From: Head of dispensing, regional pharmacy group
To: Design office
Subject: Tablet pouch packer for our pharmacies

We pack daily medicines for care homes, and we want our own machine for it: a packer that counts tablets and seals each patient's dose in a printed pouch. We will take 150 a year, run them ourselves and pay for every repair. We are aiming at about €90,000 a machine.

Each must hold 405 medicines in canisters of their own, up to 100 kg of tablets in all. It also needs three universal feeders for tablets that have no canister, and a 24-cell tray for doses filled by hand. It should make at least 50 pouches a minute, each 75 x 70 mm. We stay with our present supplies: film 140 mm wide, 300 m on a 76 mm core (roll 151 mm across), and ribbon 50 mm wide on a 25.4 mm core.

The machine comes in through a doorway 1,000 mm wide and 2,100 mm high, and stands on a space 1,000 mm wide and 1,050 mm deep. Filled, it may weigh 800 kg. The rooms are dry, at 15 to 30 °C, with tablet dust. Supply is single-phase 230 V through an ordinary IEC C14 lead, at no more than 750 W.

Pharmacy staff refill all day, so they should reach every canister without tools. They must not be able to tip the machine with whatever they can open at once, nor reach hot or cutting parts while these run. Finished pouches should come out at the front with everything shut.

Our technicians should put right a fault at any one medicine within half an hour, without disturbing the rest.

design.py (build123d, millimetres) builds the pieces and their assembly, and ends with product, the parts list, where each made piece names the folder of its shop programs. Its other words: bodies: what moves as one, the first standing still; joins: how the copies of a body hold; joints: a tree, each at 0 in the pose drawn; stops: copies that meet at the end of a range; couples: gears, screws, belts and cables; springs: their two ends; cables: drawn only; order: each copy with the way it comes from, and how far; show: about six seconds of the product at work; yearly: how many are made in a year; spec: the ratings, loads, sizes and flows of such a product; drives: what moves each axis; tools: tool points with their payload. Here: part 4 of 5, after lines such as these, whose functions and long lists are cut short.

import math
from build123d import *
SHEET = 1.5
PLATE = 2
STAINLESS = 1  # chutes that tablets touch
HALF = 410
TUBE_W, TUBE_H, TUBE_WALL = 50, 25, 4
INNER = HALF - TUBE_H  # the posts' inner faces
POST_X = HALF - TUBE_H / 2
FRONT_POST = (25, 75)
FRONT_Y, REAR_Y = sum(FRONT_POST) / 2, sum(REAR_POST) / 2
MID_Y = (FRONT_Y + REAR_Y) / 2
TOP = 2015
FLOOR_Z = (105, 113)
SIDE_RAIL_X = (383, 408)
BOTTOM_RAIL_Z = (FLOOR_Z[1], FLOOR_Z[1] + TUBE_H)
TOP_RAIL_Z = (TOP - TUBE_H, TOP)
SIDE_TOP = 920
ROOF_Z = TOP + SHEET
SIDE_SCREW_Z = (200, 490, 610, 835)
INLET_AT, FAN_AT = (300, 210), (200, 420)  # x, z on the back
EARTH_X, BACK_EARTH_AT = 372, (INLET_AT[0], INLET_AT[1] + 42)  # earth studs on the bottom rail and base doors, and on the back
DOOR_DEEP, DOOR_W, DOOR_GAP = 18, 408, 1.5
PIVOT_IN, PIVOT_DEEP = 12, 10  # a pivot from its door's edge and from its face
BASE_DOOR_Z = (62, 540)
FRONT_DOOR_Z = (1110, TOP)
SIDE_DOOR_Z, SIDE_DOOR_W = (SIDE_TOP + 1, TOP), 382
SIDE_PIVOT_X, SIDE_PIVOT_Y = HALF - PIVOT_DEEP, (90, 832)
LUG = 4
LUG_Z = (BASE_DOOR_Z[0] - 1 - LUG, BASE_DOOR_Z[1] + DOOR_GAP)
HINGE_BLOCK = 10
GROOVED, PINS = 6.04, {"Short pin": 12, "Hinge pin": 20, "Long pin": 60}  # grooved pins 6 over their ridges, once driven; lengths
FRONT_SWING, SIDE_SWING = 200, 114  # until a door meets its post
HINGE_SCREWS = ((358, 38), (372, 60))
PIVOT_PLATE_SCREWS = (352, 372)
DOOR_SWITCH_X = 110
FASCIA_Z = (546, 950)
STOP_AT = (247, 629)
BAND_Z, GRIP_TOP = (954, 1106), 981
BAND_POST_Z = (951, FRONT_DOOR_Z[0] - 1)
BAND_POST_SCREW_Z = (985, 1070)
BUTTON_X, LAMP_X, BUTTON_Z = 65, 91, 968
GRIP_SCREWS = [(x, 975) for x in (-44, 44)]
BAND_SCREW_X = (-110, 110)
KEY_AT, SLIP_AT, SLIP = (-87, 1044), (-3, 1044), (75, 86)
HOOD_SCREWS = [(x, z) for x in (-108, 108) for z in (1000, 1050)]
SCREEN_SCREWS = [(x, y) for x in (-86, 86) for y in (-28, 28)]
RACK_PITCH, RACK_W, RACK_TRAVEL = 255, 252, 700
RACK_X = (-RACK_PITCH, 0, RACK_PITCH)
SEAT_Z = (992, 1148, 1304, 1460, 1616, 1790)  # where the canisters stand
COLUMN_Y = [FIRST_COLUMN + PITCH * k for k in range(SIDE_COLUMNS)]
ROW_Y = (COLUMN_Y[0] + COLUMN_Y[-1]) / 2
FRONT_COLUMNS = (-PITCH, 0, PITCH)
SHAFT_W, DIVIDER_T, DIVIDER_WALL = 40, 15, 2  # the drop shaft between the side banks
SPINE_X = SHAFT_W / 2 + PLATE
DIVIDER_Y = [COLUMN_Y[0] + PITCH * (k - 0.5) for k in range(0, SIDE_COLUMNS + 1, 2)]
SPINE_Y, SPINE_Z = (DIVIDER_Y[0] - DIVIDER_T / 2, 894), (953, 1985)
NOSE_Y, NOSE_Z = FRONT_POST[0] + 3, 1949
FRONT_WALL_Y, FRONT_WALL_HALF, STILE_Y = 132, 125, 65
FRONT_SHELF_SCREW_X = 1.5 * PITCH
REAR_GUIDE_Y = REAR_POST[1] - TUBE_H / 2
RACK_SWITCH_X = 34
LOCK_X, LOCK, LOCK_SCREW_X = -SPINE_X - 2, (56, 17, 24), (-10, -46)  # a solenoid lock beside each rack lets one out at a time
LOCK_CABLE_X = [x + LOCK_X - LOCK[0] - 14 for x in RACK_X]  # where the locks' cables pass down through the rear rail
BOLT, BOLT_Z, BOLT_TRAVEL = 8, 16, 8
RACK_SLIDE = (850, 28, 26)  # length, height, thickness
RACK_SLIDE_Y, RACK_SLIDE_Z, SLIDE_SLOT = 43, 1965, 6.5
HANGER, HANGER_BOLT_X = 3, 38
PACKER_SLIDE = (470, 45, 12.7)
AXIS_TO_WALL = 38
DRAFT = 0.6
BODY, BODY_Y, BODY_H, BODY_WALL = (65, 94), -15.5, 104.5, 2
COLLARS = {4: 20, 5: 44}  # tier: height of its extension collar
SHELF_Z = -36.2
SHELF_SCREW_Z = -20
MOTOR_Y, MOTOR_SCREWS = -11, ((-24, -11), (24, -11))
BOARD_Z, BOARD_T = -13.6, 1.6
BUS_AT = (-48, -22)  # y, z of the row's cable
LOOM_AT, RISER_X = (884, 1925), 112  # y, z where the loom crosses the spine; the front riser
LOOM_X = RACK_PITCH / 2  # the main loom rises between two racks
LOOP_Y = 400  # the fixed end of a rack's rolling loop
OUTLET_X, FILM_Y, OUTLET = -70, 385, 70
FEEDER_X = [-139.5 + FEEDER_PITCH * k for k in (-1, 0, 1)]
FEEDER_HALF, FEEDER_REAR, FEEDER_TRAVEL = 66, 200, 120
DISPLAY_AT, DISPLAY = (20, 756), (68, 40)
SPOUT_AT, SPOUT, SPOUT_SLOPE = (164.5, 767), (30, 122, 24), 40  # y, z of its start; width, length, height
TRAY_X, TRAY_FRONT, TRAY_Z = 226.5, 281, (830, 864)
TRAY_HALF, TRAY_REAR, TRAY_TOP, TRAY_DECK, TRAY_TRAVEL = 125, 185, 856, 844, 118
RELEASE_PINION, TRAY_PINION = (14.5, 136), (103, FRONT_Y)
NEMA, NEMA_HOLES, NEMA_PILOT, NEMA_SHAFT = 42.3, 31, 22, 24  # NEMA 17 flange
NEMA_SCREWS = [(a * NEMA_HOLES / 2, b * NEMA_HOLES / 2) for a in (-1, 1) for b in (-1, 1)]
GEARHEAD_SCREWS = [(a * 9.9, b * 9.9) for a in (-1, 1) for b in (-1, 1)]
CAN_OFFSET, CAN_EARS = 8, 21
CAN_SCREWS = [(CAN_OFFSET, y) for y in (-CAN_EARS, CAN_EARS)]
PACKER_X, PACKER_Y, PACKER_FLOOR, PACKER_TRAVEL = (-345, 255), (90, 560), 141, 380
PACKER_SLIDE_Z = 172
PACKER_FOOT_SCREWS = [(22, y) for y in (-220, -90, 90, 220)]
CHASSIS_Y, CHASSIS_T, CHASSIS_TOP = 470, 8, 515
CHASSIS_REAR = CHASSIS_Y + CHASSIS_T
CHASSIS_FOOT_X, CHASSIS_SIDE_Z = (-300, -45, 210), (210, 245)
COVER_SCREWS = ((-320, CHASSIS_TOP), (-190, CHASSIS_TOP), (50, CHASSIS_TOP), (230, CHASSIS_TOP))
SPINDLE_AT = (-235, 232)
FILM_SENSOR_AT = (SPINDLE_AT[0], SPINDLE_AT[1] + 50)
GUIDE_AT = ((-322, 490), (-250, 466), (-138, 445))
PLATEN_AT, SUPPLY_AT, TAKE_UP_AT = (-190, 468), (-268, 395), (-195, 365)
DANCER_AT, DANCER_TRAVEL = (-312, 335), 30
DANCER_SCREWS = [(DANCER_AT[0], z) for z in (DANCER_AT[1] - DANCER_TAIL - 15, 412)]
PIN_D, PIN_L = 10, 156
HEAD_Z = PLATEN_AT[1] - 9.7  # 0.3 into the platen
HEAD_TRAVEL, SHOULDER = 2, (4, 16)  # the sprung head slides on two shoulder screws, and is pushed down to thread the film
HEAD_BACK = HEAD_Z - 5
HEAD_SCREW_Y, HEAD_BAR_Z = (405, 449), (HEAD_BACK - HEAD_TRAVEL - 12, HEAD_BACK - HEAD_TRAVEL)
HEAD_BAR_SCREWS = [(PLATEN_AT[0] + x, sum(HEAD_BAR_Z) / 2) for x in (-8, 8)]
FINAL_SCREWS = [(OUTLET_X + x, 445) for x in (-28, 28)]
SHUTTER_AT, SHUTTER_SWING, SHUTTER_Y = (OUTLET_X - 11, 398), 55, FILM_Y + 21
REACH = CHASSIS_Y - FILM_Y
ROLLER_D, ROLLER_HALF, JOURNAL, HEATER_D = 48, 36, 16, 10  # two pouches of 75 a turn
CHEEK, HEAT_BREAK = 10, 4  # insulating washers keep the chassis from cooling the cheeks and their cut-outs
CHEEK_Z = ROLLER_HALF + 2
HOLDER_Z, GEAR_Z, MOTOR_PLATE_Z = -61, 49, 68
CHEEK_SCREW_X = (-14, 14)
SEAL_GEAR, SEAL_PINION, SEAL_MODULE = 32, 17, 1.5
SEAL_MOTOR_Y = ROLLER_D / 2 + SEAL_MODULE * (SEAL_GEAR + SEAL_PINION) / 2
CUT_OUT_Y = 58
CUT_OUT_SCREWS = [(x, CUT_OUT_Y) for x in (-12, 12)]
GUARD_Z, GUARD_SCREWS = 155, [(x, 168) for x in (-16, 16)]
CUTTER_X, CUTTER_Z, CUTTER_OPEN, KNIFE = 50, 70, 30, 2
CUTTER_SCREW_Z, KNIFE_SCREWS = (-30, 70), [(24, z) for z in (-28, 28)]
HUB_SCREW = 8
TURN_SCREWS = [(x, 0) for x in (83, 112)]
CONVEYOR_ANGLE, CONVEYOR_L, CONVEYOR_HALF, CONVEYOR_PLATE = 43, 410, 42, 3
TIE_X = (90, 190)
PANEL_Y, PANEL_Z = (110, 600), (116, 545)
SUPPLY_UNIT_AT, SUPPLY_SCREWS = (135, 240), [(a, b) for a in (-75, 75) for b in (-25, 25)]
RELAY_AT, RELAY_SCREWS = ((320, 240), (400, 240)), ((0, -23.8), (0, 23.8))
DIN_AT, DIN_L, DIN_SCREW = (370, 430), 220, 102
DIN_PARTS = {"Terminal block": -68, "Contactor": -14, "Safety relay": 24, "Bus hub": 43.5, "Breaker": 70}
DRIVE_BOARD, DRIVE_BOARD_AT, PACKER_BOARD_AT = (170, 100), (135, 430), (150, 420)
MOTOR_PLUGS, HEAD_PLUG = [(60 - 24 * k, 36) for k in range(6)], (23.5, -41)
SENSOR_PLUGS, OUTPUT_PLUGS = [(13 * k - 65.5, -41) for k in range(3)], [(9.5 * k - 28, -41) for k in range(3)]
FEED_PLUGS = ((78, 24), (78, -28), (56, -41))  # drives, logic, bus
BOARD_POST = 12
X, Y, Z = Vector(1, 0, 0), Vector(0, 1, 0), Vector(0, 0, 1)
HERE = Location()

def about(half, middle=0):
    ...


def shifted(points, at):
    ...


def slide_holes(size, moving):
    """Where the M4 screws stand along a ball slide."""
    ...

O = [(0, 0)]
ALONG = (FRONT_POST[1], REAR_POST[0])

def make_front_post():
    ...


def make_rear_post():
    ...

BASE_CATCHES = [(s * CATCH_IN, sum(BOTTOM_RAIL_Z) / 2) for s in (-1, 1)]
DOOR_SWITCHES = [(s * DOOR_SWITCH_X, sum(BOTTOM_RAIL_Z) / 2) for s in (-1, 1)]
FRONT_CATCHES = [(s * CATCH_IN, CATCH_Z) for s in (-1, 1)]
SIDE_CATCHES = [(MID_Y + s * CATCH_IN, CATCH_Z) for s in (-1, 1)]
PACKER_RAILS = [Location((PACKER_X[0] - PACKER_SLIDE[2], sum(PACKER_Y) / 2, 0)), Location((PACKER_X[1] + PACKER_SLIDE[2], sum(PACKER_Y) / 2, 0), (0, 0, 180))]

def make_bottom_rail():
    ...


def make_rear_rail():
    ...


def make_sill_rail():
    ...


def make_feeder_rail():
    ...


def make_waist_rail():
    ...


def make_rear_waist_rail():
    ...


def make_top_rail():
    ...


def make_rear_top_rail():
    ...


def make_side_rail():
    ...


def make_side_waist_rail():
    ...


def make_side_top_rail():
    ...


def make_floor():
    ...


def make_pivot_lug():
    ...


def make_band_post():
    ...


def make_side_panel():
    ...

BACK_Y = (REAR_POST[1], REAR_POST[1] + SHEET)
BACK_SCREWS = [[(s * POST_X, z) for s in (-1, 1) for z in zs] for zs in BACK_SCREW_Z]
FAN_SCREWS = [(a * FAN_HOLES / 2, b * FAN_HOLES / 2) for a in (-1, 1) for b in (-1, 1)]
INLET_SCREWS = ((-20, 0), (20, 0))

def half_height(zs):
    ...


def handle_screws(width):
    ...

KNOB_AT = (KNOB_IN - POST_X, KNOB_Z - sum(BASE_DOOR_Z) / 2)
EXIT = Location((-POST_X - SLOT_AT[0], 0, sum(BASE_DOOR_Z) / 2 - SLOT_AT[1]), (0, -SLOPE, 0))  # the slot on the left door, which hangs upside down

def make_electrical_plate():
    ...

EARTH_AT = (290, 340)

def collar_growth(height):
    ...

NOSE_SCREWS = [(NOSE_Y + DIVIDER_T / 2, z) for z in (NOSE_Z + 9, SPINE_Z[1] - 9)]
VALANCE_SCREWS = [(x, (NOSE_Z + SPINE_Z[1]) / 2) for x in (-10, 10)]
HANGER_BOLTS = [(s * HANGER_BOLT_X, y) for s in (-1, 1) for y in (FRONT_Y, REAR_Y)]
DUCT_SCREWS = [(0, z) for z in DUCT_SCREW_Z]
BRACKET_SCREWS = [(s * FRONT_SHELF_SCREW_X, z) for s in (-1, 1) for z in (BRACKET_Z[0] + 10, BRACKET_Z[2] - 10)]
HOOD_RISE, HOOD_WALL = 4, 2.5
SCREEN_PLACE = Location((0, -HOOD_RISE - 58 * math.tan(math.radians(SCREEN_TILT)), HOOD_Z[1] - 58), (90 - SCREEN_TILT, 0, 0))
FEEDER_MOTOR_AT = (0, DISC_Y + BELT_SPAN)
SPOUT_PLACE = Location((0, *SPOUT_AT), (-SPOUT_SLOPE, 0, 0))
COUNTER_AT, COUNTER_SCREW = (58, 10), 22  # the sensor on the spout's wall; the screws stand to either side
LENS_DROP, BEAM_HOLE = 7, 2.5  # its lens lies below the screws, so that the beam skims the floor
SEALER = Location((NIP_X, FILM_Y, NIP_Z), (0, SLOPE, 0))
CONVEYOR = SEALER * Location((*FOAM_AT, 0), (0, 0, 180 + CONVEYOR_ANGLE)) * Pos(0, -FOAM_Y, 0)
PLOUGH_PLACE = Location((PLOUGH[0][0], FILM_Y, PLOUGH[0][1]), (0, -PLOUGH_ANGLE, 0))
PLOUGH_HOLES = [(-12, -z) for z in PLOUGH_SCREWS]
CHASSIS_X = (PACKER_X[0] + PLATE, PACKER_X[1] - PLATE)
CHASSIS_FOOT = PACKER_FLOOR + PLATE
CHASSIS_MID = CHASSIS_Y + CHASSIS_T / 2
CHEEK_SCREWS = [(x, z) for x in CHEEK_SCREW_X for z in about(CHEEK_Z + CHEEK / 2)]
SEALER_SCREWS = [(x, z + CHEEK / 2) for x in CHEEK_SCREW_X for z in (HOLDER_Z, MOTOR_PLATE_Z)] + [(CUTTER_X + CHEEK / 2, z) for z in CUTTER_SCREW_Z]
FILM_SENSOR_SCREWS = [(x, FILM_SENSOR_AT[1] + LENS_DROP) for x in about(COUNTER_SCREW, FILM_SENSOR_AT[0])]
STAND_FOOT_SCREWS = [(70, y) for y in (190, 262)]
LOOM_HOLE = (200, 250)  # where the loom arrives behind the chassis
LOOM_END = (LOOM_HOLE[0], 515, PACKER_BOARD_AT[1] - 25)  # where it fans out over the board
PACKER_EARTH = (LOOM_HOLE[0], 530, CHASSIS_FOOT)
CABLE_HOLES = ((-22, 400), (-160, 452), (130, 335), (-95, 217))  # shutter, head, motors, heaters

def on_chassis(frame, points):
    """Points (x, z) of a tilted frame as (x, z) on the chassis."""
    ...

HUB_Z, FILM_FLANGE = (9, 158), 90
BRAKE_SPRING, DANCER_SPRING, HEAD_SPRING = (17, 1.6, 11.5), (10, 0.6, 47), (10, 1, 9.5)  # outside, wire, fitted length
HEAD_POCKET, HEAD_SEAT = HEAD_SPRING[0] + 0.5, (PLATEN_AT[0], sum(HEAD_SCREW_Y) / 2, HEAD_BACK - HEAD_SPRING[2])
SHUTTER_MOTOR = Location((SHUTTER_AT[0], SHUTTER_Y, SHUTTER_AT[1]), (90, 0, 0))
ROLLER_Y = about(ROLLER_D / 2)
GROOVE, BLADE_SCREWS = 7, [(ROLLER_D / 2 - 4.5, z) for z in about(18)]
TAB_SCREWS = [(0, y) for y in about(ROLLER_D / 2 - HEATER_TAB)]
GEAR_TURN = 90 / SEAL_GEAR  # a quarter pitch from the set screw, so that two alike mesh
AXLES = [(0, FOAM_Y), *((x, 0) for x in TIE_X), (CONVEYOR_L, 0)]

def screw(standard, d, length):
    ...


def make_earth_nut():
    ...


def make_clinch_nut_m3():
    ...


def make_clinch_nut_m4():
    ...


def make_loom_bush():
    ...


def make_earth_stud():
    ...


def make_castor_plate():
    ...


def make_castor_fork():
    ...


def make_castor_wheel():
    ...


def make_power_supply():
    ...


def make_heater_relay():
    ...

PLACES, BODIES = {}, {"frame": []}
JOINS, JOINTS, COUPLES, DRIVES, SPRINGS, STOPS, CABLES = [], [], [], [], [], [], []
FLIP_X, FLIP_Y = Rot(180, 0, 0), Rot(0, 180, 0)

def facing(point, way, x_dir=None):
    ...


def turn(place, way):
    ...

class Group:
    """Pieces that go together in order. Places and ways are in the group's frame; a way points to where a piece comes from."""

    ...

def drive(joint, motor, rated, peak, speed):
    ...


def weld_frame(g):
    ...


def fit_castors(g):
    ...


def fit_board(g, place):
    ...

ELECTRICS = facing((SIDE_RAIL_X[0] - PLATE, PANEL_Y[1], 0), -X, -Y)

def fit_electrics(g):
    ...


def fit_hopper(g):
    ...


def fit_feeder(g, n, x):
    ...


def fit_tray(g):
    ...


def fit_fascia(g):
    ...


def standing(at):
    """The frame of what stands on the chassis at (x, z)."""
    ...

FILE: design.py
def fit_roller(p, name, piece, at, body=None, behind=CHASSIS_T, length=20):
    place = standing(at)
    p.put("Roller pin", place, -Y * 30, body)
    p.screws((5, length), "z", O, -behind, -1, place, body)
    roller = p.put(piece, place, -Y * 170, p.joint(name, "hinge", place, on=body))
    p.put("Washer", place * Pos(0, 0, PIN_L), -Y * 10, body)
    p.screws((5, 10), "z", O, PIN_L + 1.2, 1, place, body)
    return roller


def coil_between(p, piece, place, length, way, end=None):
    spring = p.put(piece, place, way)
    SPRINGS.append({"copy": spring, "from": [end or p.body, p.point((0, 0, 0), place)], "to": [p.body, p.point((0, 0, length), place)]})


def fit_film_path(p):
    place = standing(SPINDLE_AT)
    p.put("Spindle", place, -Y * 30)
    p.screws((6, 20), "z", O, -CHASSIS_T, -1, place)
    washer = p.put("Brake washer", place, -Y * 190)
    hub = p.put("Film hub", place, -Y * 190, "film")
    p.joint("film", "hinge", place, holds_by=[washer, hub])
    p.put("Thrust washer", place * Pos(0, 0, HUB_Z[1]), -Y * 40)
    coil_between(p, "Brake spring", place * Pos(0, 0, HUB_Z[1] + 2.5), BRAKE_SPRING[2], -Y * 40)
    p.put("Spindle knob", place * Pos(0, 0, HUB_Z[1] + 14), -Y * 25)
    p.put("Light sensor", Location((FILM_SENSOR_AT[0], CHASSIS_REAR, FILM_SENSOR_AT[1] + LENS_DROP), (0, 0, 90)), Y * 15)  # sees the roll run low
    p.screws((3, 8), "y", FILM_SENSOR_SCREWS, CHASSIS_REAR + 2, 1)
    for k, at in enumerate(GUIDE_AT):
        fit_roller(p, f"guide roller {k + 1}", "Guide roller", at)
    place = standing(DANCER_AT)
    dancer = p.joint("dancer", "slide", place, Y, range=[0, DANCER_TRAVEL])
    slider = p.put("Dancer slider", place, Y * 25, dancer)
    fit_roller(p, "dancer roller", "Guide roller", DANCER_AT, dancer, CHASSIS_T + 12, 35)
    coil_between(p, "Dancer spring", place * Location((0, 12, -CHASSIS_T - 5.7), (-90, 0, 0)), DANCER_SPRING[2], Y * 20, dancer)
    guide = p.put("Dancer guide", place, Y * 25)
    p.screws((4, 20), "y", DANCER_SCREWS, CHASSIS_REAR + 15.2, 1)
    STOPS.extend({"joint": dancer, "at": at, "between": [slider, guide]} for at in (0, DANCER_TRAVEL))
    return hub


def fit_printer(p):
    h = p.aside("head")
    bar, back = h.put("Head bar"), Pos(*HEAD_SEAT[:2], HEAD_BACK) * FLIP_X
    sprung = p.joint("print head", "slide", back, range=[0, HEAD_TRAVEL])
    coil_between(h, "Head spring", back, HEAD_SPRING[2], Z * 15, sprung)
    STOPS.append({"joint": sprung, "at": HEAD_TRAVEL, "between": [h.put("Print head", Pos(PLATEN_AT[0], 0, HEAD_Z), Z * 15, sprung), bar]})
    h.step([h.place("Shoulder screw", Pos(PLATEN_AT[0], y, HEAD_BACK) * FLIP_X, sprung) for y in HEAD_SCREW_Y], -Z * 25)
    p.fit(h, -Y * 90)
    p.screws((5, 16), "y", HEAD_BAR_SCREWS, CHASSIS_REAR, 1)
    fit_roller(p, "platen", "Platen", PLATEN_AT)
    p.put("Full ribbon", standing(SUPPLY_AT), -Y * 160, "ribbon supply", press=fit_roller(p, "ribbon supply", "Supply spool", SUPPLY_AT))
    place = standing(TAKE_UP_AT)
    spool = p.joint("ribbon take-up", "hinge", place)
    drive(spool, p.unit("Stepper", "Stepper shaft", place * Pos(0, 0, -CHASSIS_T), Y * 35, spool), 0.18, 0.26, 360)
    p.screws((3, 12), "z", NEMA_SCREWS, 0, 1, place)
    core = p.put("Take-up spool", place, -Y * 30, spool)
    p.set_screw((3, 10), 10, 2, place, spool)
    p.put("Used ribbon", place, -Y * 70, spool, press=core)


def fit_final_hopper(p):
    p.put("Plough", PLOUGH_PLACE, -Y * 40)
    p.screws((4, 8), "y", PLOUGH_HOLES, REACH - SHEET, -1, PLOUGH_PLACE)
    h, flap = p.aside("final hopper"), p.joint("shutter", "hinge", SHUTTER_MOTOR, -Z, range=[0, SHUTTER_SWING])
    h.put("Final hopper")
    shutter = h.put("Shutter", SHUTTER_MOTOR, Z * 80, flap)
    motor = h.unit("Can motor", "Can shaft", SHUTTER_MOTOR, Y * 20, flap)
    JOINS.append([shutter, motor[1], "glue"])
    h.screws((2.9, 6.5), "z", CAN_SCREWS, -1, -1, SHUTTER_MOTOR)
    drive(flap, motor, 0.1, 0.15, 120)
    p.fit(h, -Y * 60)
    p.screws((4, 10), "y", FINAL_SCREWS, CHASSIS_Y - 4, -1)


def sealer_cheek(s, side):
    c = s.aside(("lower cheek", "upper cheek")[side > 0])
    cheek = c.put("Sealer cheek", Pos(0, 0, side * (CHEEK_Z + CHEEK / 2) - CHEEK / 2))
    inside = Pos(0, 0, side * CHEEK_Z) * (HERE if side > 0 else FLIP_Y)
    c.put("Roller bush", inside * Pos(0, ROLLER_Y[1], 0), -Z * side * 20, press=cheek)
    c.put("Roller bush", inside * Pos(0, ROLLER_Y[0], 0), -Z * side * 20)
    c.put("Spring plunger", facing((0, -52, side * (CHEEK_Z + CHEEK / 2)), -Y), -Y * 25)
    c.step([c.place("Insulating washer", facing((x, REACH, side * (CHEEK_Z + CHEEK / 2)), -Y), glue=cheek) for x in CHEEK_SCREW_X], Y * 10)
    c.put("Cut-out", inside * Pos(0, CUT_OUT_Y, 0) * FLIP_Y, -Z * side * 20)
    c.screws((3, 6), "z", CUT_OUT_SCREWS, -1, -1, inside)
    return c


def fit_sealer(p):
    s = p.aside("sealer", SEALER)
    lower = sealer_cheek(s, -1)
    s.steps += lower.steps
    places = [Pos(0, y, 0) for y in ROLLER_Y]
    rollers = [s.joint(name, "hinge", place) for name, place in zip(("blade roller", "seal roller"), places)]
    r = s.aside("rollers", places[0], rollers[0])
    r.put("Seal roller")
    for side in (1, -1):
        r.put("Perforating blade", place := Rot(0, 0, 90 - 90 * side), Y * side * 10)
        r.screws((3, 6), "x", BLADE_SCREWS, 7, 1, place, standard="ISO4026", travel=10)
    r.put("Seal roller", Pos(0, ROLLER_D, 0), Y * 10, rollers[1])
    s.fit(r, Z * 25)
    s.fit(sealer_cheek(s, 1), Z * 35)
    gears = []
    for place, body in zip(places, rollers):
        gears.append(s.put("Seal gear", place * Location((0, 0, GEAR_Z), (0, 0, GEAR_TURN)), Z * 25, body))
        s.set_screw((3, 5), GEAR_Z + 3, JOURNAL / 2 - 0.52, place, body)
    h = s.aside("heaters")
    holder = h.put("Heater holder", Pos(0, 0, HOLDER_Z))
    h.screws((3, 12), "z", TAB_SCREWS, HOLDER_Z, -1)
    for place, angle in zip(places, (0, 180)):
        h.put("Heater", place * Location((0, 0, HOLDER_Z - 1), (0, 0, angle)), Z * 20, rests=holder)
    s.fit(h, -Z * 100)
    m, place = s.aside("motor"), Pos(0, SEAL_MOTOR_Y, 0)
    rotor, flange = s.joint("seal motor", "hinge", place), place * Pos(0, 0, MOTOR_PLATE_Z + CHEEK) * FLIP_X
    m.put("Motor plate", Pos(0, 0, MOTOR_PLATE_Z))
    drive(rollers[1], m.unit("Geared stepper", "Geared shaft", flange, Z * 40, rotor, Rot(0, 0, 180)), 2.4, 3.3, 180)
    m.screws((3, 16), "z", GEARHEAD_SCREWS, CHEEK, 1, flange)
    pinion = m.put("Seal pinion", place * Pos(0, 0, GEAR_Z), -Z * 25, rotor)
    m.set_screw((3, 5), GEAR_Z + 3, 3.5, place, rotor)
    s.fit(m, Z * 25)
    COUPLES.append({"follows": rollers[0], "drive": rollers[1], "ratio": -1, "between": gears})
    COUPLES.append({"follows": rotor, "drive": rollers[1], "ratio": round(-SEAL_GEAR / SEAL_PINION, 4), "between": [pinion, gears[1]]})
    p.fit(s, -Y * 150)
    p.screws((5, 20), "y", on_chassis(SEALER, CHEEK_SCREWS), CHASSIS_REAR, 1)
    p.screws((5, 16), "y", on_chassis(SEALER, SEALER_SCREWS[:-2]), CHASSIS_REAR, 1)
    p.put("Sealer guard", SEALER, -Y * 150)
    p.screws((4, 8), "y", GUARD_SCREWS, REACH - SHEET, -1, SEALER)


def fit_cutter(p):
    c, cut = p.aside("cutter", SEALER), CUTTER_X - KNIFE
    pivot = facing((cut, 0, CUTTER_Z), -X, Z)
    knife, opened = c.joint("cutter", "hinge", pivot, -Z, range=[0, CUTTER_OPEN]), pivot * Rot(0, 0, CUTTER_OPEN)
    c.put("Cutter plate")
    c.put("Fixed knife", facing((cut, 0, 0), X, -Z), -X * 15)
    c.screws((3, 8), "x", KNIFE_SCREWS, cut, -1)
    hub = opened * Location((0, 0, KNIFE), (0, 0, 90))
    drive(knife, c.unit("Geared stepper", "Geared shaft", hub * Pos(0, 0, -CHEEK - 2 * KNIFE), X * 40, knife, Rot(0, 0, -CUTTER_OPEN)), 1.3, 1.8, 180)
    c.screws((3, 16), "x", shifted(GEARHEAD_SCREWS, (0, CUTTER_Z)), CUTTER_X, -1)
    c.put("Moving knife", opened, -X * 25, knife)
    c.put("Knife hub", hub, -X * 25, knife)
    c.screws((3, 12), "z", [(0, y) for y in about(HUB_SCREW)], 10, 1, hub, knife)
    c.set_screw((3, 8), 5, 3.5, hub, knife)
    p.fit(c, -Y * 120)
    p.screws((5, 16), "y", on_chassis(SEALER, SEALER_SCREWS[-2:]), CHASSIS_REAR, 1)
    p.put("Turn guide", SEALER, -Y * 120)
    p.screws((4, 10), "y", TURN_SCREWS, REACH - 4, -1, SEALER, then=-Z * 55)

def fit_conveyor(p):
    c, out = p.aside("conveyor", CONVEYOR), CONVEYOR_HALF + CONVEYOR_PLATE
    drum, idler, foam = (c.joint(name, "hinge", Pos(*at)) for name, at in (("conveyor", O[0]), ("conveyor idler", AXLES[-1]), ("foam roller", AXLES[0])))
    c.put("Conveyor side", Pos(0, 0, CONVEYOR_HALF))
    place = Pos(0, 0, out) * FLIP_X
    drive(drum, c.unit("Stepper", "Stepper shaft", place, Z * 35, drum, Rot(0, 0, 180)), 0.18, 0.26, 360)
    c.screws((3, 6), "z", NEMA_SCREWS, CONVEYOR_PLATE, 1, place)
    driven = c.put("Drive drum", way=-Z * 30, body=drum)
    c.set_screw((3, 8), CONVEYOR_HALF - 4.2, 2, body=drum)
    c.step([c.place("Conveyor axle", Pos(*at)) for at in AXLES], -Z * 20)
    c.screws((4, 8), "z", AXLES, out, 1)
    follower = c.put("Idler drum", Pos(*AXLES[-1]), -Z * 95, idler)
    COUPLES.append({"follows": idler, "drive": drum, "between": [follower, driven], "belt": c.put("Conveyor belt", way=-Z * 90)})
    c.put("Foam roller", Pos(*AXLES[0]), -Z * 95, foam)
    side = c.put("Conveyor side", Pos(0, 0, -out), -Z * 20)
    inner = c.unit("Bearing outer", "Bearing inner", Pos(0, 0, -CONVEYOR_HALF - 6), -Z * 15, drum, glue=side)[1]
    JOINS.append([inner, driven, "press"])  # the journal is m5, drawn at its nominal size
    c.screws((4, 8), "z", [AXLES[0], AXLES[-1]], -out, -1)
    c.put("Conveyor stand", CONVEYOR.inverse(), -Z * 20)
    c.screws((4, 10), "z", [(x, 0) for x in TIE_X], -out - PLATE, -1)
    p.fit(c, -Y * 200)
    p.screws((4, 6), "z", STAND_FOOT_SCREWS, CHASSIS_FOOT + PLATE, 1)


PACKER_BOARD = facing((PACKER_BOARD_AT[0], CHASSIS_REAR, PACKER_BOARD_AT[1]), Y, -X)


def fit_packer(g):
    p = Group("packer", body=g.joint("packer", "slide", Pos(0, FILM_Y, PACKER_SLIDE_Z), -Y, range=[0, PACKER_TRAVEL], after={"left base door": 100, "right base door": 100}))
    for k, frame in enumerate(PACKER_RAILS):
        r, start = g.aside(f"packer rail {k + 1}", frame), -PACKER_SLIDE[0] / 2
        r.put("Packer rail")
        r.unit("Packer slide", "Packer runner", Pos(0, start, PACKER_SLIDE_Z), X * 20, "packer")
        r.screws((4, 8), "x", [(start + y, PACKER_SLIDE_Z) for y in slide_holes(PACKER_SLIDE, False)], -HANGER, -1)
        g.fit(r, Z * 40)
        g.screws((5, 8), "z", PACKER_FOOT_SCREWS, FLOOR_Z[1] + HANGER, 1, frame, travel=60)
    tray = p.put("Packer pan")
    p.clinch(4, tray, STAND_FOOT_SCREWS, PACKER_FLOOR)
    p.earth(tray, PACKER_EARTH, Z)
    p.put("Chassis", way=Z * 130)
    p.screws((4, 10), "z", [(x, CHASSIS_MID) for x in CHASSIS_FOOT_X], PACKER_FLOOR, -1)
    for x, side in zip(PACKER_X, (-1, 1)):
        p.screws((4, 10), "x", [(CHASSIS_MID, z) for z in CHASSIS_SIDE_Z], x, side)
    fit_sealer(p)
    fit_cutter(p)
    fit_final_hopper(p)
    fit_printer(p)
    hub = fit_film_path(p)
    fit_conveyor(p)
    fit_board(p, PACKER_BOARD)
    p.put("Packer cover", way=Z * 30)
    p.screws((3, 8), "z", [(x, CHASSIS_MID) for x, _ in COVER_SCREWS], CHASSIS_TOP + SHEET, 1)
    g.fit(p, -Y * 580)
    for x, side in zip(CHASSIS_X, (1, -1)):
        for y in slide_holes(PACKER_SLIDE, True):
            g.screws((4, 8), "x", [(PACKER_Y[0] + y, PACKER_SLIDE_Z)], x, side, body="packer")
    g.put("Film roll", standing(SPINDLE_AT), -Y * 180, "film", press=hub)


def fit_row(r, frame, tier, columns, front):
    """The bases of one shelf, screwed from below, and their canisters."""
    places, gears = [frame * Pos(x, 0, 0) for x in columns], []
    for place in places:
        number = len(PLACES.get("Canister base", ())) + 1
        body = r.joint(f"rotor {number}", "hinge", place) if front else None
        b = r.aside(f"base {number}", place)
        base = b.put("Canister base")
        b.put("Base board", Pos(0, 0, BOARD_Z), -Z * 30)
        motor = b.unit("Canister motor", "Drive gear", HERE, -Z * 45, body)
        r.fit(b, [Z * 22, turn(place, -Y * 110)])
        gears.append((number, base, motor, body))
        if front:
            drive(body, motor, 0.1, 0.16, 216)
    r.screws((2.9, 32), "z", [p for x in columns for p in shifted(MOTOR_SCREWS, (x, 0))], SHELF_Z - SHEET, -1, frame)
    for place, (number, base, motor, body) in zip(places, gears):
        c, top = r.aside(f"canister {number}", place), BODY_H
        under = c.put("Canister body", rests=base)
        c.put("Canister rotor", way=Z * 110, body=body, **({} if front else {"rests": under}))
        c.put("Separator", way=Y * 15, snap=under)
        label = Pos(0, BODY_Y - BODY[1] / 2, BODY_H) * Rot(DRAFT, 0, 0) * Pos(0, 0, -13)
        if tier in COLLARS:
            under = c.put(("Low collar", "High collar")[tier - min(COLLARS)], Pos(0, 0, BODY_H), Z * 10, rests=under)
            label, top = Pos(0, BODY_Y - BODY[1] / 2 - collar_growth(COLLARS[tier]), BODY_H + 2) * Rot(-DRAFT, 0, 0) * Pos(0, 0, 6.5), BODY_H + COLLARS[tier]
        if front:
            c.put("Identity label", label, -Y * 5, glue=under)
        c.put("Canister lid", Pos(0, 0, top), Z * 10, rests=under)
        r.fit(c, [Z * 6.2, turn(place, -Y * 110)])


def fit_band(r, n):
    b = r.aside("band")
    rail = b.put("Grip rail")
    b.step([b.place("Push button", facing((x, 0, BUTTON_Z), -Y)) for x in about(BUTTON_X)], -Y * 30)
    b.step([b.place("Lamp", facing((x, 0, BUTTON_Z), -Y), glue=rail) for x in about(LAMP_X)], -Y * 25)
    front = b.put(("Printer front", "Plain front", "Screen front")[n - 1], way=Z * 20)
    b.screws((4, 8), "z", [(x, 11) for x in BAND_SCREW_X], GRIP_TOP + SHEET, 1)
    if n == 1:
        b.put("Key switch", key := facing((KEY_AT[0], 0, KEY_AT[1]), -Y, X), -Y * 50)
        b.put("Panel nut", key * Pos(0, 0, -SHEET), Y * 50)
        b.put("Slip printer", Pos(SLIP_AT[0], 0, SLIP_AT[1]), -Y * 65, snap=front)
    if n == 3:
        h = b.aside("screen", SCREEN_PLACE)
        h.put("Screen hood", SCREEN_PLACE.inverse())
        JOINS.append([*h.unit("Panel computer", "Touch glass", HERE, Z * 45, None), "glue"])
        h.screws((3, 6), "z", SCREEN_SCREWS, -HOOD_WALL, -1)
        b.fit(h, -Y * 40)
        b.screws((3.5, 9.5), "y", HOOD_SCREWS, SHEET, 1)
    r.fit(b, -Y * 70)
    r.screws((4, 8), "y", GRIP_SCREWS, DOOR_DEEP + SHEET, 1)


def spine_side(r, s):
    w, place = r.aside(("left wall", "right wall")[s > 0]), Pos(s * (SPINE_X + RACK_SLIDE[2]), RACK_SLIDE_Y, RACK_SLIDE_Z) * (FLIP_Y if s > 0 else HERE)
    wall = w.put("Spine wall", Pos(s * (SPINE_X - PLATE / 2), 0, 0))
    w.put("Cable bush", facing((s * SPINE_X, *LOOM_AT), -X * s), X * s * 10, snap=wall)
    if s > 0:
        w.put("Switch magnet", facing((SPINE_X, REAR_GUIDE_Y, FASCIA_Z[1] + BOLT_Z), X, Z), X * 10, glue=wall)
    w.step([w.place("Rack slide", place, "frame"), w.place("Rack runner", place)], X * s * 25)
    w.screws((4, 8), "x", [(RACK_SLIDE_Y + y, RACK_SLIDE_Z) for y in slide_holes(RACK_SLIDE, True)], s * SHAFT_W / 2, -s)
    return w


def side_row(s, z):
    return Location((s * (SPINE_X + AXIS_TO_WALL), ROW_Y, z), (0, 0, 90 * s))


def front_row(z):
    return Pos(0, FRONT_WALL_Y - AXIS_TO_WALL, z)


def fit_rack(g, n, x):
    latch = Pos(x + LOCK_X, REAR_GUIDE_Y, FASCIA_Z[1])
    lock = g.joint(f"lock {n}", "slide", latch * Pos(0, 0, BOLT_Z), -X, range=[0, BOLT_TRAVEL])
    name = g.joint(f"rack {n}", "slide", Pos(x, MID_Y, RACK_SLIDE_Z), -Y, range=[0, RACK_TRAVEL], after={"left front door": 100, "right front door": 100, lock: BOLT_TRAVEL})
    r = Group(name, Pos(x, 0, 0), name)
    r.steps += spine_side(r, -1).steps
    r.step([r.place("Nose spacer"), *(r.place("Shaft divider" if k else "Front divider", Pos(0, y, 0)) for k, y in enumerate(DIVIDER_Y))], X * 30)
    r.fit(spine_side(r, 1), X * 30)
    for s in (-1, 1):
        r.screws((3.5, 9.5), "x", NOSE_SCREWS, s * SPINE_X, s)
    h = r.aside("hanger", body="frame")
    hanger = h.put("Hanger")
    h.step([h.place("Weld nut", Pos(*p, TOP_RAIL_Z[0] - HANGER) * FLIP_X, weld=hanger) for p in HANGER_BOLTS], -Z * 10)
    r.fit(h, Z * 50)
    for s in (-1, 1):
        r.screws((4, 8), "x", [(RACK_SLIDE_Y + y, RACK_SLIDE_Z) for y in slide_holes(RACK_SLIDE, False)], s * (SPINE_X + RACK_SLIDE[2] + HANGER), s, body="frame")
    r.put("Valance", way=-Y * 20)
    r.screws((3.5, 9.5), "y", VALANCE_SCREWS, NOSE_Y - SHEET, -1)
    for tier, z in reversed(list(enumerate(SEAT_Z))):
        for s in (-1, 1):
            r.put("Side shelf", side_row(s, z), X * s * 30)
            r.screws((3.5, 9.5), "x", [(y, z + SHELF_SCREW_Z) for y in DIVIDER_Y], s * (SPINE_X + SHEET), s)
            fit_row(r, side_row(s, z), tier, [y - ROW_Y for y in COLUMN_Y], False)
    r.put("Front duct", way=-Y * 30)
    r.screws((3.5, 9.5), "y", DUCT_SCREWS, SPINE_Y[0] - SHEET, -1)
    wall = r.put("Front wall", way=-Y * 30)
    r.put("Grip bracket", way=-Y * 90)
    r.screws((3.5, 9.5), "y", BRACKET_SCREWS, FRONT_WALL_Y - SHEET, -1)
    r.step([r.place("Edge trim", Pos(x, STILE_Y, 0), clamp=wall) for x in about(FRONT_WALL_HALF - PLATE / 2)], -Y * 15)
    for tier, z in reversed(list(enumerate(SEAT_Z))[1:]):
        shelf_ = r.put("Front shelf", front_row(z), -Y * 80)
        r.screws((3.5, 9.5), "y", [(x, z + SHELF_SCREW_Z) for x in about(FRONT_SHELF_SCREW_X)], FRONT_WALL_Y - SHEET, -1, then=Z * 30)
        r.put("Cable bush", front_row(z) * Pos(RISER_X, BUS_AT[0], SHELF_Z) * FLIP_X, Z * 10, snap=shelf_)
        fit_row(r, front_row(z), tier, FRONT_COLUMNS, True)
        r.put("Light bar", front_row(z), -Y * 10, glue=shelf_)
    fit_band(r, n)
    g.fit(r, -Y * 920)
    g.screws((6, 12), "z", shifted(HANGER_BOLTS, (x, 0)), TOP_RAIL_Z[0] + TUBE_WALL, 1, travel=40)
    drive(lock, g.unit("Lock case", "Lock bolt", latch, [-X * 10, Y * 30], lock), 5, 8, 100)
    g.screws((4, 8), "z", [(at, 0) for at in LOCK_SCREW_X], -TUBE_WALL, -1, latch, travel=60)


def door(g, name, piece, place, zs, swing):
    """A door with its two bushes, as a group on its hinge."""
    place = Pos(0, 0, sum(zs) / 2) * place
    d = Group(name, place, g.joint(name, "hinge", place * Pos(0, PIVOT_DEEP, 0), range=[0, swing], holds_by="hand"))
    d.leaf = d.put(piece)
    for end, flip in ((-1, HERE), (1, FLIP_X)):
        d.put("Pivot bush", Pos(0, PIVOT_DEEP, end * half_height(zs)) * flip, Z * end * 10, press=d.leaf)
    return d


def glazed(g, name, kind, place, zs, width, swing):
    d = door(g, name, f"{kind} door", place, zs, swing)
    d.put(f"{kind} pane", way=Y * 25, glue=d.leaf)  # on glazing tape, which takes up the pane's growth and stays undrawn
    d.put("Bow handle", Pos(handle_screws(width)[0][0], 0, 0), -Y * 20)
    d.screws((4, 8), "y", handle_screws(width), SHEET, 1)
    return d


def pin(g, length, at, z, way, seat):
    g.put(next(name for name in PINS if PINS[name] == length), Pos(*at, z), way, press=seat)


def fit_base_doors(g, lugs):
    g.step([g.place(name, facing((x, FRONT_POST[0], z), -Y)) for name, points in (("Magnetic catch", BASE_CATCHES), ("Reed switch", DOOR_SWITCHES)) for x, z in points], -Y * 15)
    for s, side in ((-1, "left"), (1, "right")):
        d = door(g, f"{side} base door", f"{side.title()} base door", Pos(s * POST_X, 0, 0) * (HERE if s > 0 else FLIP_Y), BASE_DOOR_Z, FRONT_SWING)
        d.put("Door knob", facing((KNOB_AT[0], 0, s * KNOB_AT[1]), -Y), -Y * 15)
        d.screws((4, 8), "y", [(KNOB_AT[0], s * KNOB_AT[1])], SHEET, 1)
        d.earth(d.leaf, (EARTH_X - POST_X, SHEET, 0), Y)
        d.put("Switch magnet", facing((DOOR_SWITCH_X - POST_X, SHEET, s * (sum(BOTTOM_RAIL_Z) - sum(BASE_DOOR_Z)) / 2), Y, X), Y * 25, glue=d.leaf)
        if s < 0:
            d.put("Exit bezel", EXIT, -Y * 15, glue=d.leaf)
            d.put("Exit curtain", EXIT, Y * 25, glue=d.leaf)
        g.fit(d, -Y * 40)
        pin(g, 12, (s * POST_X, PIVOT_DEEP), LUG_Z[0], -Z * 15, lugs[s][0])
        pin(g, 12, (s * POST_X, PIVOT_DEEP), LUG_Z[1] + LUG - 12, [-Z * 14, -X * s * 50], lugs[s][1])


def fit_store_doors(g, waist, band_posts):
    g.step([g.place("Magnetic catch", facing((x, FRONT_POST[0], z), -Y)) for x, z in FRONT_CATCHES], -Y * 15)
    for s, side in ((-1, "left"), (1, "right")):
        flip, pivot = HERE if s > 0 else FLIP_Y, (s * POST_X, PIVOT_DEEP)
        g.step([g.place("Magnetic catch", facing((s * INNER, y, z), X * s)) for y, z in SIDE_CATCHES], X * s * 15)
        for y, end in zip(SIDE_PIVOT_Y, ("front", "rear")):
            place = Location((s * HALF, y, 0), (0, 0, 90 * s)) * (HERE if (s > 0) == (end == "rear") else FLIP_Y)
            g.fit(glazed(g, f"{side} {end} side door", "Side", place, SIDE_DOOR_Z, SIDE_DOOR_W, SIDE_SWING), X * s * 40)
            pin(g, 60, (s * SIDE_PIVOT_X, y), SIDE_TOP - TUBE_W, Z * 65, waist[s])
            plate = g.put("Pivot plate", Location((0, y, ROOF_Z), (0, 0, 90 - 90 * s)), Z * 15)
            g.screws((4, 10), "z", [(s * x, y) for x in PIVOT_PLATE_SCREWS], ROOF_Z + LUG, 1)
            pin(g, 12, (s * SIDE_PIVOT_X, y), ROOF_Z + LUG - 12, Z * 15, plate)
        pin(g, 20, pivot, BAND_POST_Z[1] - 15, Z * 15, band_posts[s])
        g.fit(glazed(g, f"{side} front door", "Front", Pos(s * POST_X, 0, 0) * flip, FRONT_DOOR_Z, DOOR_W, FRONT_SWING), [Z * 5.5, -Y * 40])
        hinge = g.put("Hinge block", Pos(0, 0, ROOF_Z + HINGE_BLOCK / 2) * flip, Z * 15)
        g.screws((4, 16), "z", [(s * x, y) for x, y in HINGE_SCREWS], ROOF_Z + HINGE_BLOCK, 1)
        pin(g, 20, pivot, ROOF_Z + HINGE_BLOCK - 20, Z * 25, hinge)


def fit_backs(g):
    b = g.aside("back")
    b.earth(b.put("Lower back"), (BACK_EARTH_AT[0], BACK_Y[0], BACK_EARTH_AT[1]), -Y)
    b.put("Fan", Pos(FAN_AT[0], BACK_Y[0], FAN_AT[1]), -Y * 20)
    b.screws((4.2, 9.5), "y", shifted(FAN_SCREWS, FAN_AT), BACK_Y[1], 1)
    b.put("Mains inlet", Pos(INLET_AT[0], BACK_Y[1], INLET_AT[1]), Y * 65)
    b.screws((2.9, 9.5), "y", shifted(INLET_SCREWS, INLET_AT), BACK_Y[1] + 2, 1)
    g.fit(b, Y * 70)
    g.put("Upper back", way=Y * 20)
    g.screws((4, 6), "y", BACK_SCREWS[0], BACK_Y[1], 1)
    g.step([g.place("Thumb screw", facing((x, BACK_Y[1], z), Y)) for x, z in BACK_SCREWS[1]], Y * 11)  # staff reach the rearmost canisters here


def assemble():
    g = Group("cabinet")
    waist, lugs = weld_frame(g)
    fit_castors(g)
    band_posts = {}
    for s in (-1, 1):
        band_posts[s] = g.put("Band post", Pos(s * POST_X, 0, 0), -Y * 20)
        g.screws((5, 12), "y", [(s * POST_X, z) for z in BAND_POST_SCREW_Z], FRONT_POST[0] + TUBE_WALL, 1, travel=65)
        g.put("Side panel", Location((s * HALF, MID_Y, 0), (0, 0, 90 * s)), X * s * 40)
        for y, side in ((ALONG[0] + SHEET, 1), (ALONG[1] - SHEET, -1)):
            g.screws((4, 6), "y", [(s * POST_X, z) for z in SIDE_SCREW_Z], y, side, then=-X * s * 60)
    fit_electrics(g)
    fit_hopper(g)
    fit_tray(g)
    fit_fascia(g)
    for k, x in enumerate(FEEDER_X):
        fit_feeder(g, k + 1, x)
    fit_packer(g)
    fit_base_doors(g, lugs)
    for k, x in enumerate(RACK_X):
        fit_rack(g, k + 1, x)
    g.put("Roof", way=Z * 20)
    fit_backs(g)
    fit_store_doors(g, waist, band_posts)
    return g.steps


ORDER = assemble()

# Supply rails
# 230 V, 6 A: inlet with switch and fuse > breaker > terminal block > power supply, and > contactor > two solid-state relays > heater cable > cut-outs > heaters (2 x 150 W).
# Earth: inlet > screw on the electrical plate, and from there studs on the back, the frame, both base doors and the packer's pan; the heaters by a core of their cable.
# 24 V logic, fused 3 A, always on: power supply > both drive boards, bus hub, panel computer, slip printer, displays, sensors, locks, lamps, fan and safety relay.
# 24 V drives, fused 4 A for either drive board and 2 A for each rack: power supply > contactor. The stop button, the key switch and the reed switches
#   of base doors and racks lie in the safety relay's loop; it drops the contactor, and with it all motors and heaters.
# Cabinet drive board: three disc steppers, tray stepper, two release motors; inputs for the three tablet counters; outputs for the three rack locks.
#   The controller frees a rack only while the other two are home: two racks out would tip the cabinet. Tray and releases find home against their stops.
# Packer drive board: seal, cutter, conveyor and ribbon steppers, shutter motor, print head; inputs for two thermistors and the film sensor;
#   outputs for the solid-state relays. The encoders of seal and cutter hang on its bus. Packer loom.
# Base boards: one canister motor and one light barrier each, on the row's four-core bus (24 V, 0 V, RS-485); each rack has a port of the hub.
#   Main loom, rack loops and risers. The loops of racks and packer run in drag chains, which stay undrawn

def wire_earth(g, screw, cord_start, cord_end):
    wire = lambda *corners: g.cable(2.5, *corners, finish="green rubber")
    out, top, door = screw[0] - 25, BOTTOM_RAIL_Z[1] + 6, sum(BASE_DOOR_Z) / 2
    wire(screw, (out, *screw[1:]), cord_start)
    wire("packer", cord_end, (cord_end[0] + 20, cord_end[1], cord_end[2] - 30), (cord_end[0] + 20, cord_end[1], PACKER_EARTH[2] + 30), (*PACKER_EARTH[:2], PACKER_EARTH[2] + 6))
    wire(screw, (out, *screw[1:]), (out, screw[1], 175), (out, 840, 175), (out, 840, BACK_EARTH_AT[1]), (BACK_EARTH_AT[0], BACK_Y[0] - 6, BACK_EARTH_AT[1]))
    wire(screw, (out, *screw[1:]), (out, screw[1], 170), (out, FRONT_Y, 170), (EARTH_X, FRONT_Y, top))
    for s, side in ((-1, "left"), (1, "right")):
        wire((s * EARTH_X, FRONT_Y, top), (s * EARTH_X, FRONT_Y + 25, top + 40), (s * EARTH_X, FRONT_Y + 25, door), f"{side} base door", (s * EARTH_X, SHEET + 6, door))


def wire_electrics(g):
    e = g.aside("wiring", ELECTRICS)
    din = {name: DIN_AT[0] + x for name, x in DIN_PARTS.items()}
    block_, contactor, safety, hub, breaker = din.values()
    b, supply = DIN_AT[1], SUPPLY_UNIT_AT[0] + 100
    inlet = (PANEL_Y[1] - BACK_Y[1] + 55, INLET_AT[1], SIDE_RAIL_X[0] - PLATE - INLET_AT[0])
    e.cable(6, inlet, (-60, *inlet[1:]), (-60, 320, inlet[2]), (breaker, 320, inlet[2]), (breaker, 320, 30), (breaker, b - 42.5, 30))
    e.cable(2.5, (inlet[0], inlet[1] + 15, inlet[2]), (-80, inlet[1] + 15, inlet[2]), (-80, EARTH_AT[1], inlet[2]), (*EARTH_AT, inlet[2]), (*EARTH_AT, 2.2), finish="green rubber")
    e.cable(5, (breaker, b + 42.5, 20), (breaker, b + 80, 20), (block_, b + 80, 20), (block_, b + 29, 20))
    e.cable(5, (block_ - 20, b - 29, 22), (block_ - 20, 270, 22), (supply - 8, 270, 22))
    e.cable(3, (block_ + 18, b - 29, 20), (block_ + 18, b - 60, 20), (contactor - 15, b - 60, 20), (contactor - 15, b - 34, 20))
    for k, (a, top) in enumerate(RELAY_AT):
        e.cable(3, (contactor + 12 * k - 4, b - 34, 12), (contactor + 12 * k - 4, 305, 12), (a + 14, 305, 12), (a + 14, top + 29, 12))
    e.cable(4, (supply - 8, 210, 22), (supply + 30, 210, 22), (supply + 30, 210, 50), (supply + 30, 360, 50), (contactor + 16, 360, 50), (contactor + 16, b - 34, 50), finish="red rubber")
    e.cable(3, (safety, b + 49.5, 45), (safety, b + 70, 45), (contactor + 15, b + 70, 45), (contactor + 15, b + 34, 45))
    pad = BOARD_POST + BOARD_T
    e.cable(4, (contactor - 10, b + 34, 45), (contactor - 10, b + 66, 45), (DRIVE_BOARD_AT[0] + 72, b + 66, 45), (DRIVE_BOARD_AT[0] + 72, b + 25, 45), (DRIVE_BOARD_AT[0] + 72, b + 25, pad), finish="red rubber")
    logic, bus = shifted(FEED_PLUGS[1:], DRIVE_BOARD_AT)
    e.cable(3, (supply - 8, 250, 22), (supply + 15, 250, 22), (supply + 15, logic[1], 35), (*logic, 35), (*logic, pad + 10), finish="red rubber")
    e.cable(3, (*bus, pad + 7), (*bus, 70), (bus[0], b - 85, 70), (hub, b - 85, 70), (hub, b - 85, 35), (hub, b - 45, 35))
    e.cable(4, (hub, b + 45, 35), (hub, b + 62, 35), (hub, b + 62, 85), (DRIVE_BOARD_AT[0] - 60, b + 62, 85), (DRIVE_BOARD_AT[0] - 60, DRIVE_BOARD_AT[1] + 25, 60))
    for k in range(len(FEEDER_X)):
        sensor = shifted(SENSOR_PLUGS, DRIVE_BOARD_AT)[k]
        e.cable(2.5, (*sensor, pad + 7), (*sensor, 45), (DRIVE_BOARD_AT[0] + 14 * k, DRIVE_BOARD_AT[1] + 25, 45))
    x, y, z = e.point((*DRIVE_BOARD_AT, pad))
    guard = e.point((safety, b - 49.5, 60))
    g.cable(3, (x, y + 70, z - 25), (x - 40, y + 70, z - 25), (x - 40, 840, z - 25), (FAN_AT[0] + 59, 840, z - 25), (FAN_AT[0] + 59, BACK_Y[0] - 25, z - 25))
    g.cable(4, (STOP_AT[0], 46, STOP_AT[1]), (STOP_AT[0], 110, STOP_AT[1]), (STOP_AT[0], 110, 530), (guard[0], 110, 530), (guard[0], 110, 345), (guard[0], guard[1], 345), guard)
    for k, (at, low) in enumerate(DOOR_SWITCHES):
        g.cable(3, (at, 22, low - 5), (at + 15, 22, low - 10 - 4 * k), (300 + 8 * k, 22, low - 10 - 4 * k), (300 + 8 * k, 22, 300), (300 + 8 * k, guard[1], 300), (guard[0] + 8 + 8 * k, guard[1], 340), (guard[0] + 8 + 8 * k, guard[1], guard[2]))
    loom = (LOOM_X, REAR_GUIDE_Y)
    g.cable(9, (x, y + 60, z + 25), (x - 80, y + 60, z + 25), (x - 80, loom[1] - 25, z + 25), (x - 80, loom[1] - 25, 560), (loom[0], loom[1] - 25, 560), (*loom, 680), (*loom, SPINE_Z[1] - 20))
    for k, at in enumerate(RACK_X):  # the switches' cables run inside the rear rail, the locks' under it
        g.cable(3, (at + RACK_SWITCH_X, loom[1], FASCIA_Z[1] - 6), (at + RACK_SWITCH_X, loom[1], FASCIA_Z[1] - 25), (*loom, FASCIA_Z[1] - 25))
        end, side, front, high = at + LOCK_X - LOCK[0], FASCIA_Z[1] + 6, loom[1] - 15, 880 - 5 * k
        plug = e.point((*shifted(OUTPUT_PLUGS, DRIVE_BOARD_AT)[k], pad + 7))
        lane, down = x - 95 - 5 * k, LOCK_CABLE_X[k]
        g.cable(3, (end, loom[1], side), (down, loom[1], side), (down, loom[1], high), (down + 25, front, high), (lane, front, high), (lane, front, plug[2]), (lane, *plug[1:]), plug)
    heaters = (LOOM_HOLE[0], 530, LOOM_HOLE[1] + 30)
    for a, top in RELAY_AT:
        e.cable(3, (a - 14, top + 29, 12), (a - 14, heaters[2] + 12, 12), (a - 14, heaters[2] + 12, 90), (RELAY_AT[0][0] - 50, heaters[2] + 12, 90))
    start = e.point((RELAY_AT[0][0] - 50, heaters[2] + 12, 90))
    g.cable(7, start, (start[0], 800, start[2]), (heaters[0], 800, heaters[2]), "packer", heaters)
    wire_earth(g, e.point((*EARTH_AT, 2.2)), start, heaters)
    g.cable(9, (x, y + 20, z - 25), (x - 70, y + 20, z - 25), (x - 70, y + 20, 330), (x - 70, 820, 330), (LOOM_HOLE[0], 820, LOOM_HOLE[1]), "packer", (LOOM_HOLE[0], 530, LOOM_HOLE[1]),
            (LOOM_HOLE[0], 530, LOOM_END[2] - 40), LOOM_END)
    for k, at in enumerate(FEEDER_X):
        lane, top = FEEDER_REAR + 22 + 7 * k, 590 + 7 * k
        g.cable(5, (x, y - 14 * k, z + 25), (x - 55 - 7 * k, y - 14 * k, z + 25), (x - 55 - 7 * k, y - 14 * k, top), (x - 55 - 7 * k, lane, top), (at + 35, lane, top),
                f"feeder {k + 1}", (at + 35, lane, 699), (at + 35, FEEDER_MOTOR_AT[1], 699), (at + NEMA / 2 + 5, FEEDER_MOTOR_AT[1], 699))
        f = Group("", Pos(at, 0, 0), f"feeder {k + 1}")
        plug = (SPOUT_PLACE * Pos(SPOUT[0] / 2 + STAINLESS + 11, *COUNTER_AT)).position
        socket = (NEMA / 2 + 5, FEEDER_MOTOR_AT[1], 699)
        f.cable(3, socket, (45, *socket[1:]), (45, plug.Y, 699), (45, plug.Y, plug.Z), plug)
        f.cable(3, socket, (58, *socket[1:]), (58, socket[1], 702), (58, 21, 702), (35, 21, 712), (10, 21, 712), (10, 21, DISPLAY_AT[1]), (10, 14, DISPLAY_AT[1]))
    t = Group("", Pos(TRAY_X, 0, 0))
    t.cable(6, (x - TRAY_X, y - 50, z + 25), (110, y - 50, z + 25), (110, y - 50, 620), (110, 215, 620), (148, 215, 700), (148, 120, 790), (148, 120, 912), (TRAY_PINION[0], 120, 912),
            (TRAY_PINION[0], TRAY_PINION[1] + NEMA / 2 + 5, 912))
    for s in (-1, 1):
        at = s * (RELEASE_PINION[0] + CAN_OFFSET)
        lane = at + s * 26
        t.cable(2.5, (TRAY_PINION[0], 105 + 4 * s, 912), (lane, 105 + 4 * s, 912), (lane, 105 + 4 * s, 873), "tray", (lane, 176, 873), (at, 176, 873), (at, RELEASE_PINION[1], 873),
                (at, RELEASE_PINION[1], TRAY_DECK + 19.5))


def wire_packer():
    p, s = Group("", body="packer"), Group("", SEALER)
    pad, lane = CHASSIS_REAR + BOARD_POST + BOARD_T, CHASSIS_REAR + 50
    socket = lambda at, out=lane: [(PACKER_BOARD_AT[0] - at[0], y, PACKER_BOARD_AT[1] + at[1]) for y in (pad + 7, out)]
    for at in (*FEED_PLUGS, *SENSOR_PLUGS[:2], *OUTPUT_PLUGS[:2]):  # the loom's cores: supplies, bus, thermistors and heater relays
        p.cable(2.5, *socket(at, LOOM_END[1]), LOOM_END)
    p.cable(4, *socket(MOTOR_PLUGS[1]), (TAKE_UP_AT[0], lane, 300), (TAKE_UP_AT[0], CHASSIS_REAR + 29, 300), (TAKE_UP_AT[0], CHASSIS_REAR + 29, TAKE_UP_AT[1] - NEMA / 2 - 5))
    p.cable(2.5, *socket(MOTOR_PLUGS[0]), (CABLE_HOLES[0][0], lane, CABLE_HOLES[0][1]), (CABLE_HOLES[0][0], SHUTTER_Y + 12, CABLE_HOLES[0][1]), (SHUTTER_AT[0] + CAN_OFFSET + 17.5, SHUTTER_Y + 12, SHUTTER_AT[1]))
    p.cable(4, *socket(HEAD_PLUG, lane + 10), (40, lane + 10, CABLE_HOLES[1][1]), (CABLE_HOLES[1][0], lane + 10, CABLE_HOLES[1][1]), (CABLE_HOLES[1][0], HEAD_SCREW_Y[0], CABLE_HOLES[1][1]), "print head", (PLATEN_AT[0] + 13, HEAD_SCREW_Y[0], HEAD_Z - 3.5))
    x, z = FILM_SENSOR_AT
    p.cable(3, *socket(SENSOR_PLUGS[2]), (PACKER_BOARD_AT[0] + 36, lane + 12, 320), (x, lane + 12, 320), (x, lane + 12, z), (x, CHASSIS_REAR + 11, z))
    x, z = CABLE_HOLES[2]
    motors = (s.point((0, SEAL_MOTOR_Y - NEMA / 2 - 5, MOTOR_PLATE_Z + CHEEK + 63)), s.point((CUTTER_X + CHEEK + 63, 0, CUTTER_Z + NEMA / 2 + 5)))
    p.cable(4, *socket(MOTOR_PLUGS[2]), (x - 5, lane, z), (x - 5, FILM_Y + 12, z), (motors[0][0], FILM_Y + 12, motors[0][2]), motors[0])
    p.cable(4, *socket(MOTOR_PLUGS[3]), (x, lane, z - 5), (x, FILM_Y + 30, z - 5), (x, FILM_Y, z - 5), motors[1])
    c = Group("", CONVEYOR)
    plug = [c.point((0, -NEMA / 2 - 5 - out, CONVEYOR_HALF + CONVEYOR_PLATE + 29)) for out in (22, 0)]
    p.cable(4, *socket(MOTOR_PLUGS[4]), (x + 5, lane, z), (x + 5, FILM_Y + 40, z), (170, FILM_Y + 40, plug[0][2]), (170, FILM_Y - 20, plug[0][2]), *plug)
    x, z = CABLE_HOLES[3]
    for k, y in enumerate(ROLLER_Y):
        p.cable(3, (LOOM_HOLE[0], 530, LOOM_HOLE[1] + 30), (x + 4 * k - 2, 530, z), (x + 4 * k - 2, FILM_Y + y, z), s.point((0, y, HOLDER_Z - 1)), finish="white rubber")
        side = 2 * k - 1
        p.cable(3, (LOOM_HOLE[0], 530, LOOM_HOLE[1] + 30), (x, 530, z + 4 * side), (x, CHASSIS_Y - 5, z + 4 * side), s.point((-45, 72, HOLDER_Z - 24)), s.point((-45, CUT_OUT_Y, side * 30 - 10)), s.point((-30, CUT_OUT_Y, side * 31)), s.point((-8, CUT_OUT_Y, side * 31)), finish="white rubber")
        p.cable(3, *map(s.point, ((8, CUT_OUT_Y, side * 31), (36, CUT_OUT_Y, side * 31), (36, CUT_OUT_Y, HOLDER_Z - 16), (36, y, HOLDER_Z - 16), (3, y, HOLDER_Z - 16), (3, y, HOLDER_Z - 1))), finish="white rubber")


def daisy_chain(r, plugs):
    for ends in zip(plugs, plugs[1:]):
        r.cable(4, *ends, finish="grey rubber")


def wire_rack(n, x):
    r, top = Group("", Pos(x, 0, 0), f"rack {n}"), SPINE_Z[1] - 32
    y, z = LOOM_AT
    lane, loop = SPINE_X + AXIS_TO_WALL - BUS_AT[0], 70
    r.cable(6, "frame", (LOOM_X - x, y, SPINE_Z[1] - 20), (LOOM_X - x, y - 60 - 10 * n, TOP - 10), (loop - 45, y - 130 - 10 * n, TOP - 10), (loop - 45, LOOP_Y, TOP - 10), (loop, LOOP_Y, TOP - 10),
            (loop, 790, TOP - 10), (loop, 790, top), f"rack {n}", (loop, 700, top))
    r.cable(5, (loop, 700, top), (RISER_X, 600, top), (RISER_X, FRONT_WALL_Y - AXIS_TO_WALL + BUS_AT[0], top), (RISER_X, FRONT_WALL_Y - AXIS_TO_WALL + BUS_AT[0], BUTTON_Z + 25))
    r.cable(5, (loop, 700, top), (lane - 20, 760, top), (lane - 20, y, top), (lane, y, z - 30), (lane, y, SEAT_Z[0] + BUS_AT[1]))
    r.cable(5, (lane - 10, y, z), (-lane, y, z), (-lane, y, SEAT_Z[0] + BUS_AT[1]))
    for seat in SEAT_Z:
        for s in (-1, 1):
            daisy_chain(r, [(s * lane, at, seat + BUS_AT[1]) for at in (y, *COLUMN_Y[::-1])])
    y = FRONT_WALL_Y - AXIS_TO_WALL + BUS_AT[0]
    for seat in SEAT_Z[1:]:
        daisy_chain(r, [(at, y, seat + BUS_AT[1]) for at in (RISER_X, *FRONT_COLUMNS[::-1])])
    for s in (-1, 1):
        r.cable(3, (RISER_X, y, BUTTON_Z + 25), (RISER_X, 22, BUTTON_Z + 25), (s * BUTTON_X, 22, BUTTON_Z + 25), (s * BUTTON_X, 22, BUTTON_Z + 4.5))
        r.cable(2.5, (s * BUTTON_X, 24, BUTTON_Z), (s * (BUTTON_X + 4), 40, BUTTON_Z), (s * LAMP_X, 40, BUTTON_Z), (s * LAMP_X, DOOR_DEEP, BUTTON_Z))
    if n == 1:
        for at, deep in ((SLIP_AT, 55), (KEY_AT, 42)):
            r.cable(3, (RISER_X, y, at[1]), (RISER_X, 130 - deep, at[1]), (at[0], 130 - deep, at[1]), (at[0], deep, at[1]))
    if n == 3:
        r.cable(4, (RISER_X, y, SLIP_AT[1]), (40, y, SLIP_AT[1]), (40, 22, SLIP_AT[1]))


wire_electrics(Group("cabinet"))
wire_packer()
for k, x in enumerate(RACK_X):
    wire_rack(k + 1, x)


def copies(name, piece):
    return [place * piece for place in PLACES[name]]


if __name__ == "__main__":
    assembly = Compound(children=[
        *copies("Floor", make_floor()),  # Floor
        *copies("Bottom rail", make_bottom_rail()),  # Bottom rail
        *copies("Rear rail", make_rear_rail()),  # Rear rail
        *copies("Front post", make_front_post()),  # Front post
        *copies("Rear post", make_rear_post()),  # Rear post
        *copies("Sill rail", make_sill_rail()),  # Sill rail
        *copies("Waist rail", make_waist_rail()),  # Waist rail
        *copies("Top rail", make_top_rail()),  # Top rail
        *copies("Rear waist rail", make_rear_waist_rail()),  # Rear waist rail
        *copies("Rear top rail", make_rear_top_rail()),  # Rear top rail
        *copies("Side rail", make_side_rail()),  # Side rail
        *copies("Side waist rail", make_side_waist_rail()),  # Side waist rail
        *copies("Side top rail", make_side_top_rail()),  # Side top rail
        *copies("Pivot lug", make_pivot_lug()),  # Pivot lug
        *copies("Earth stud", make_earth_stud()),  # Earth stud
        *copies("Earth nut", make_earth_nut()),  # Earth nut
        *copies("Feeder rail", make_feeder_rail()),  # Feeder rail
        *copies("Loom bush", make_loom_bush()),  # Loom bush
        *copies("Castor plate", make_castor_plate()),  # Castor plate
        *copies("Castor fork", make_castor_fork()),  # Castor fork
        *copies("Castor wheel", make_castor_wheel()),  # Castor wheel
        *copies("Bolt M8x12", screw("ISO4762", 8, 12)),  # Bolt M8x12
        *copies("Band post", make_band_post()),  # Band post
        *copies("Screw M5x12", screw("ISO7380", 5, 12)),  # Screw M5x12
        *copies("Side panel", make_side_panel()),  # Side panel
        *copies("Screw M4x6", screw("ISO7380", 4, 6)),  # Screw M4x6
        *copies("Electrical plate", make_electrical_plate()),  # Electrical plate
        *copies("Clinch nut M3", make_clinch_nut_m3()),  # Clinch nut M3
        *copies("Clinch nut M4", make_clinch_nut_m4()),  # Clinch nut M4
        *copies("Power supply", make_power_supply()),  # Power supply

        *copies("Heater relay", make_heater_relay()),  # Heater relay
        *copies("Screw M4x8", screw("ISO7380", 4, 8)),  # Screw M4x8
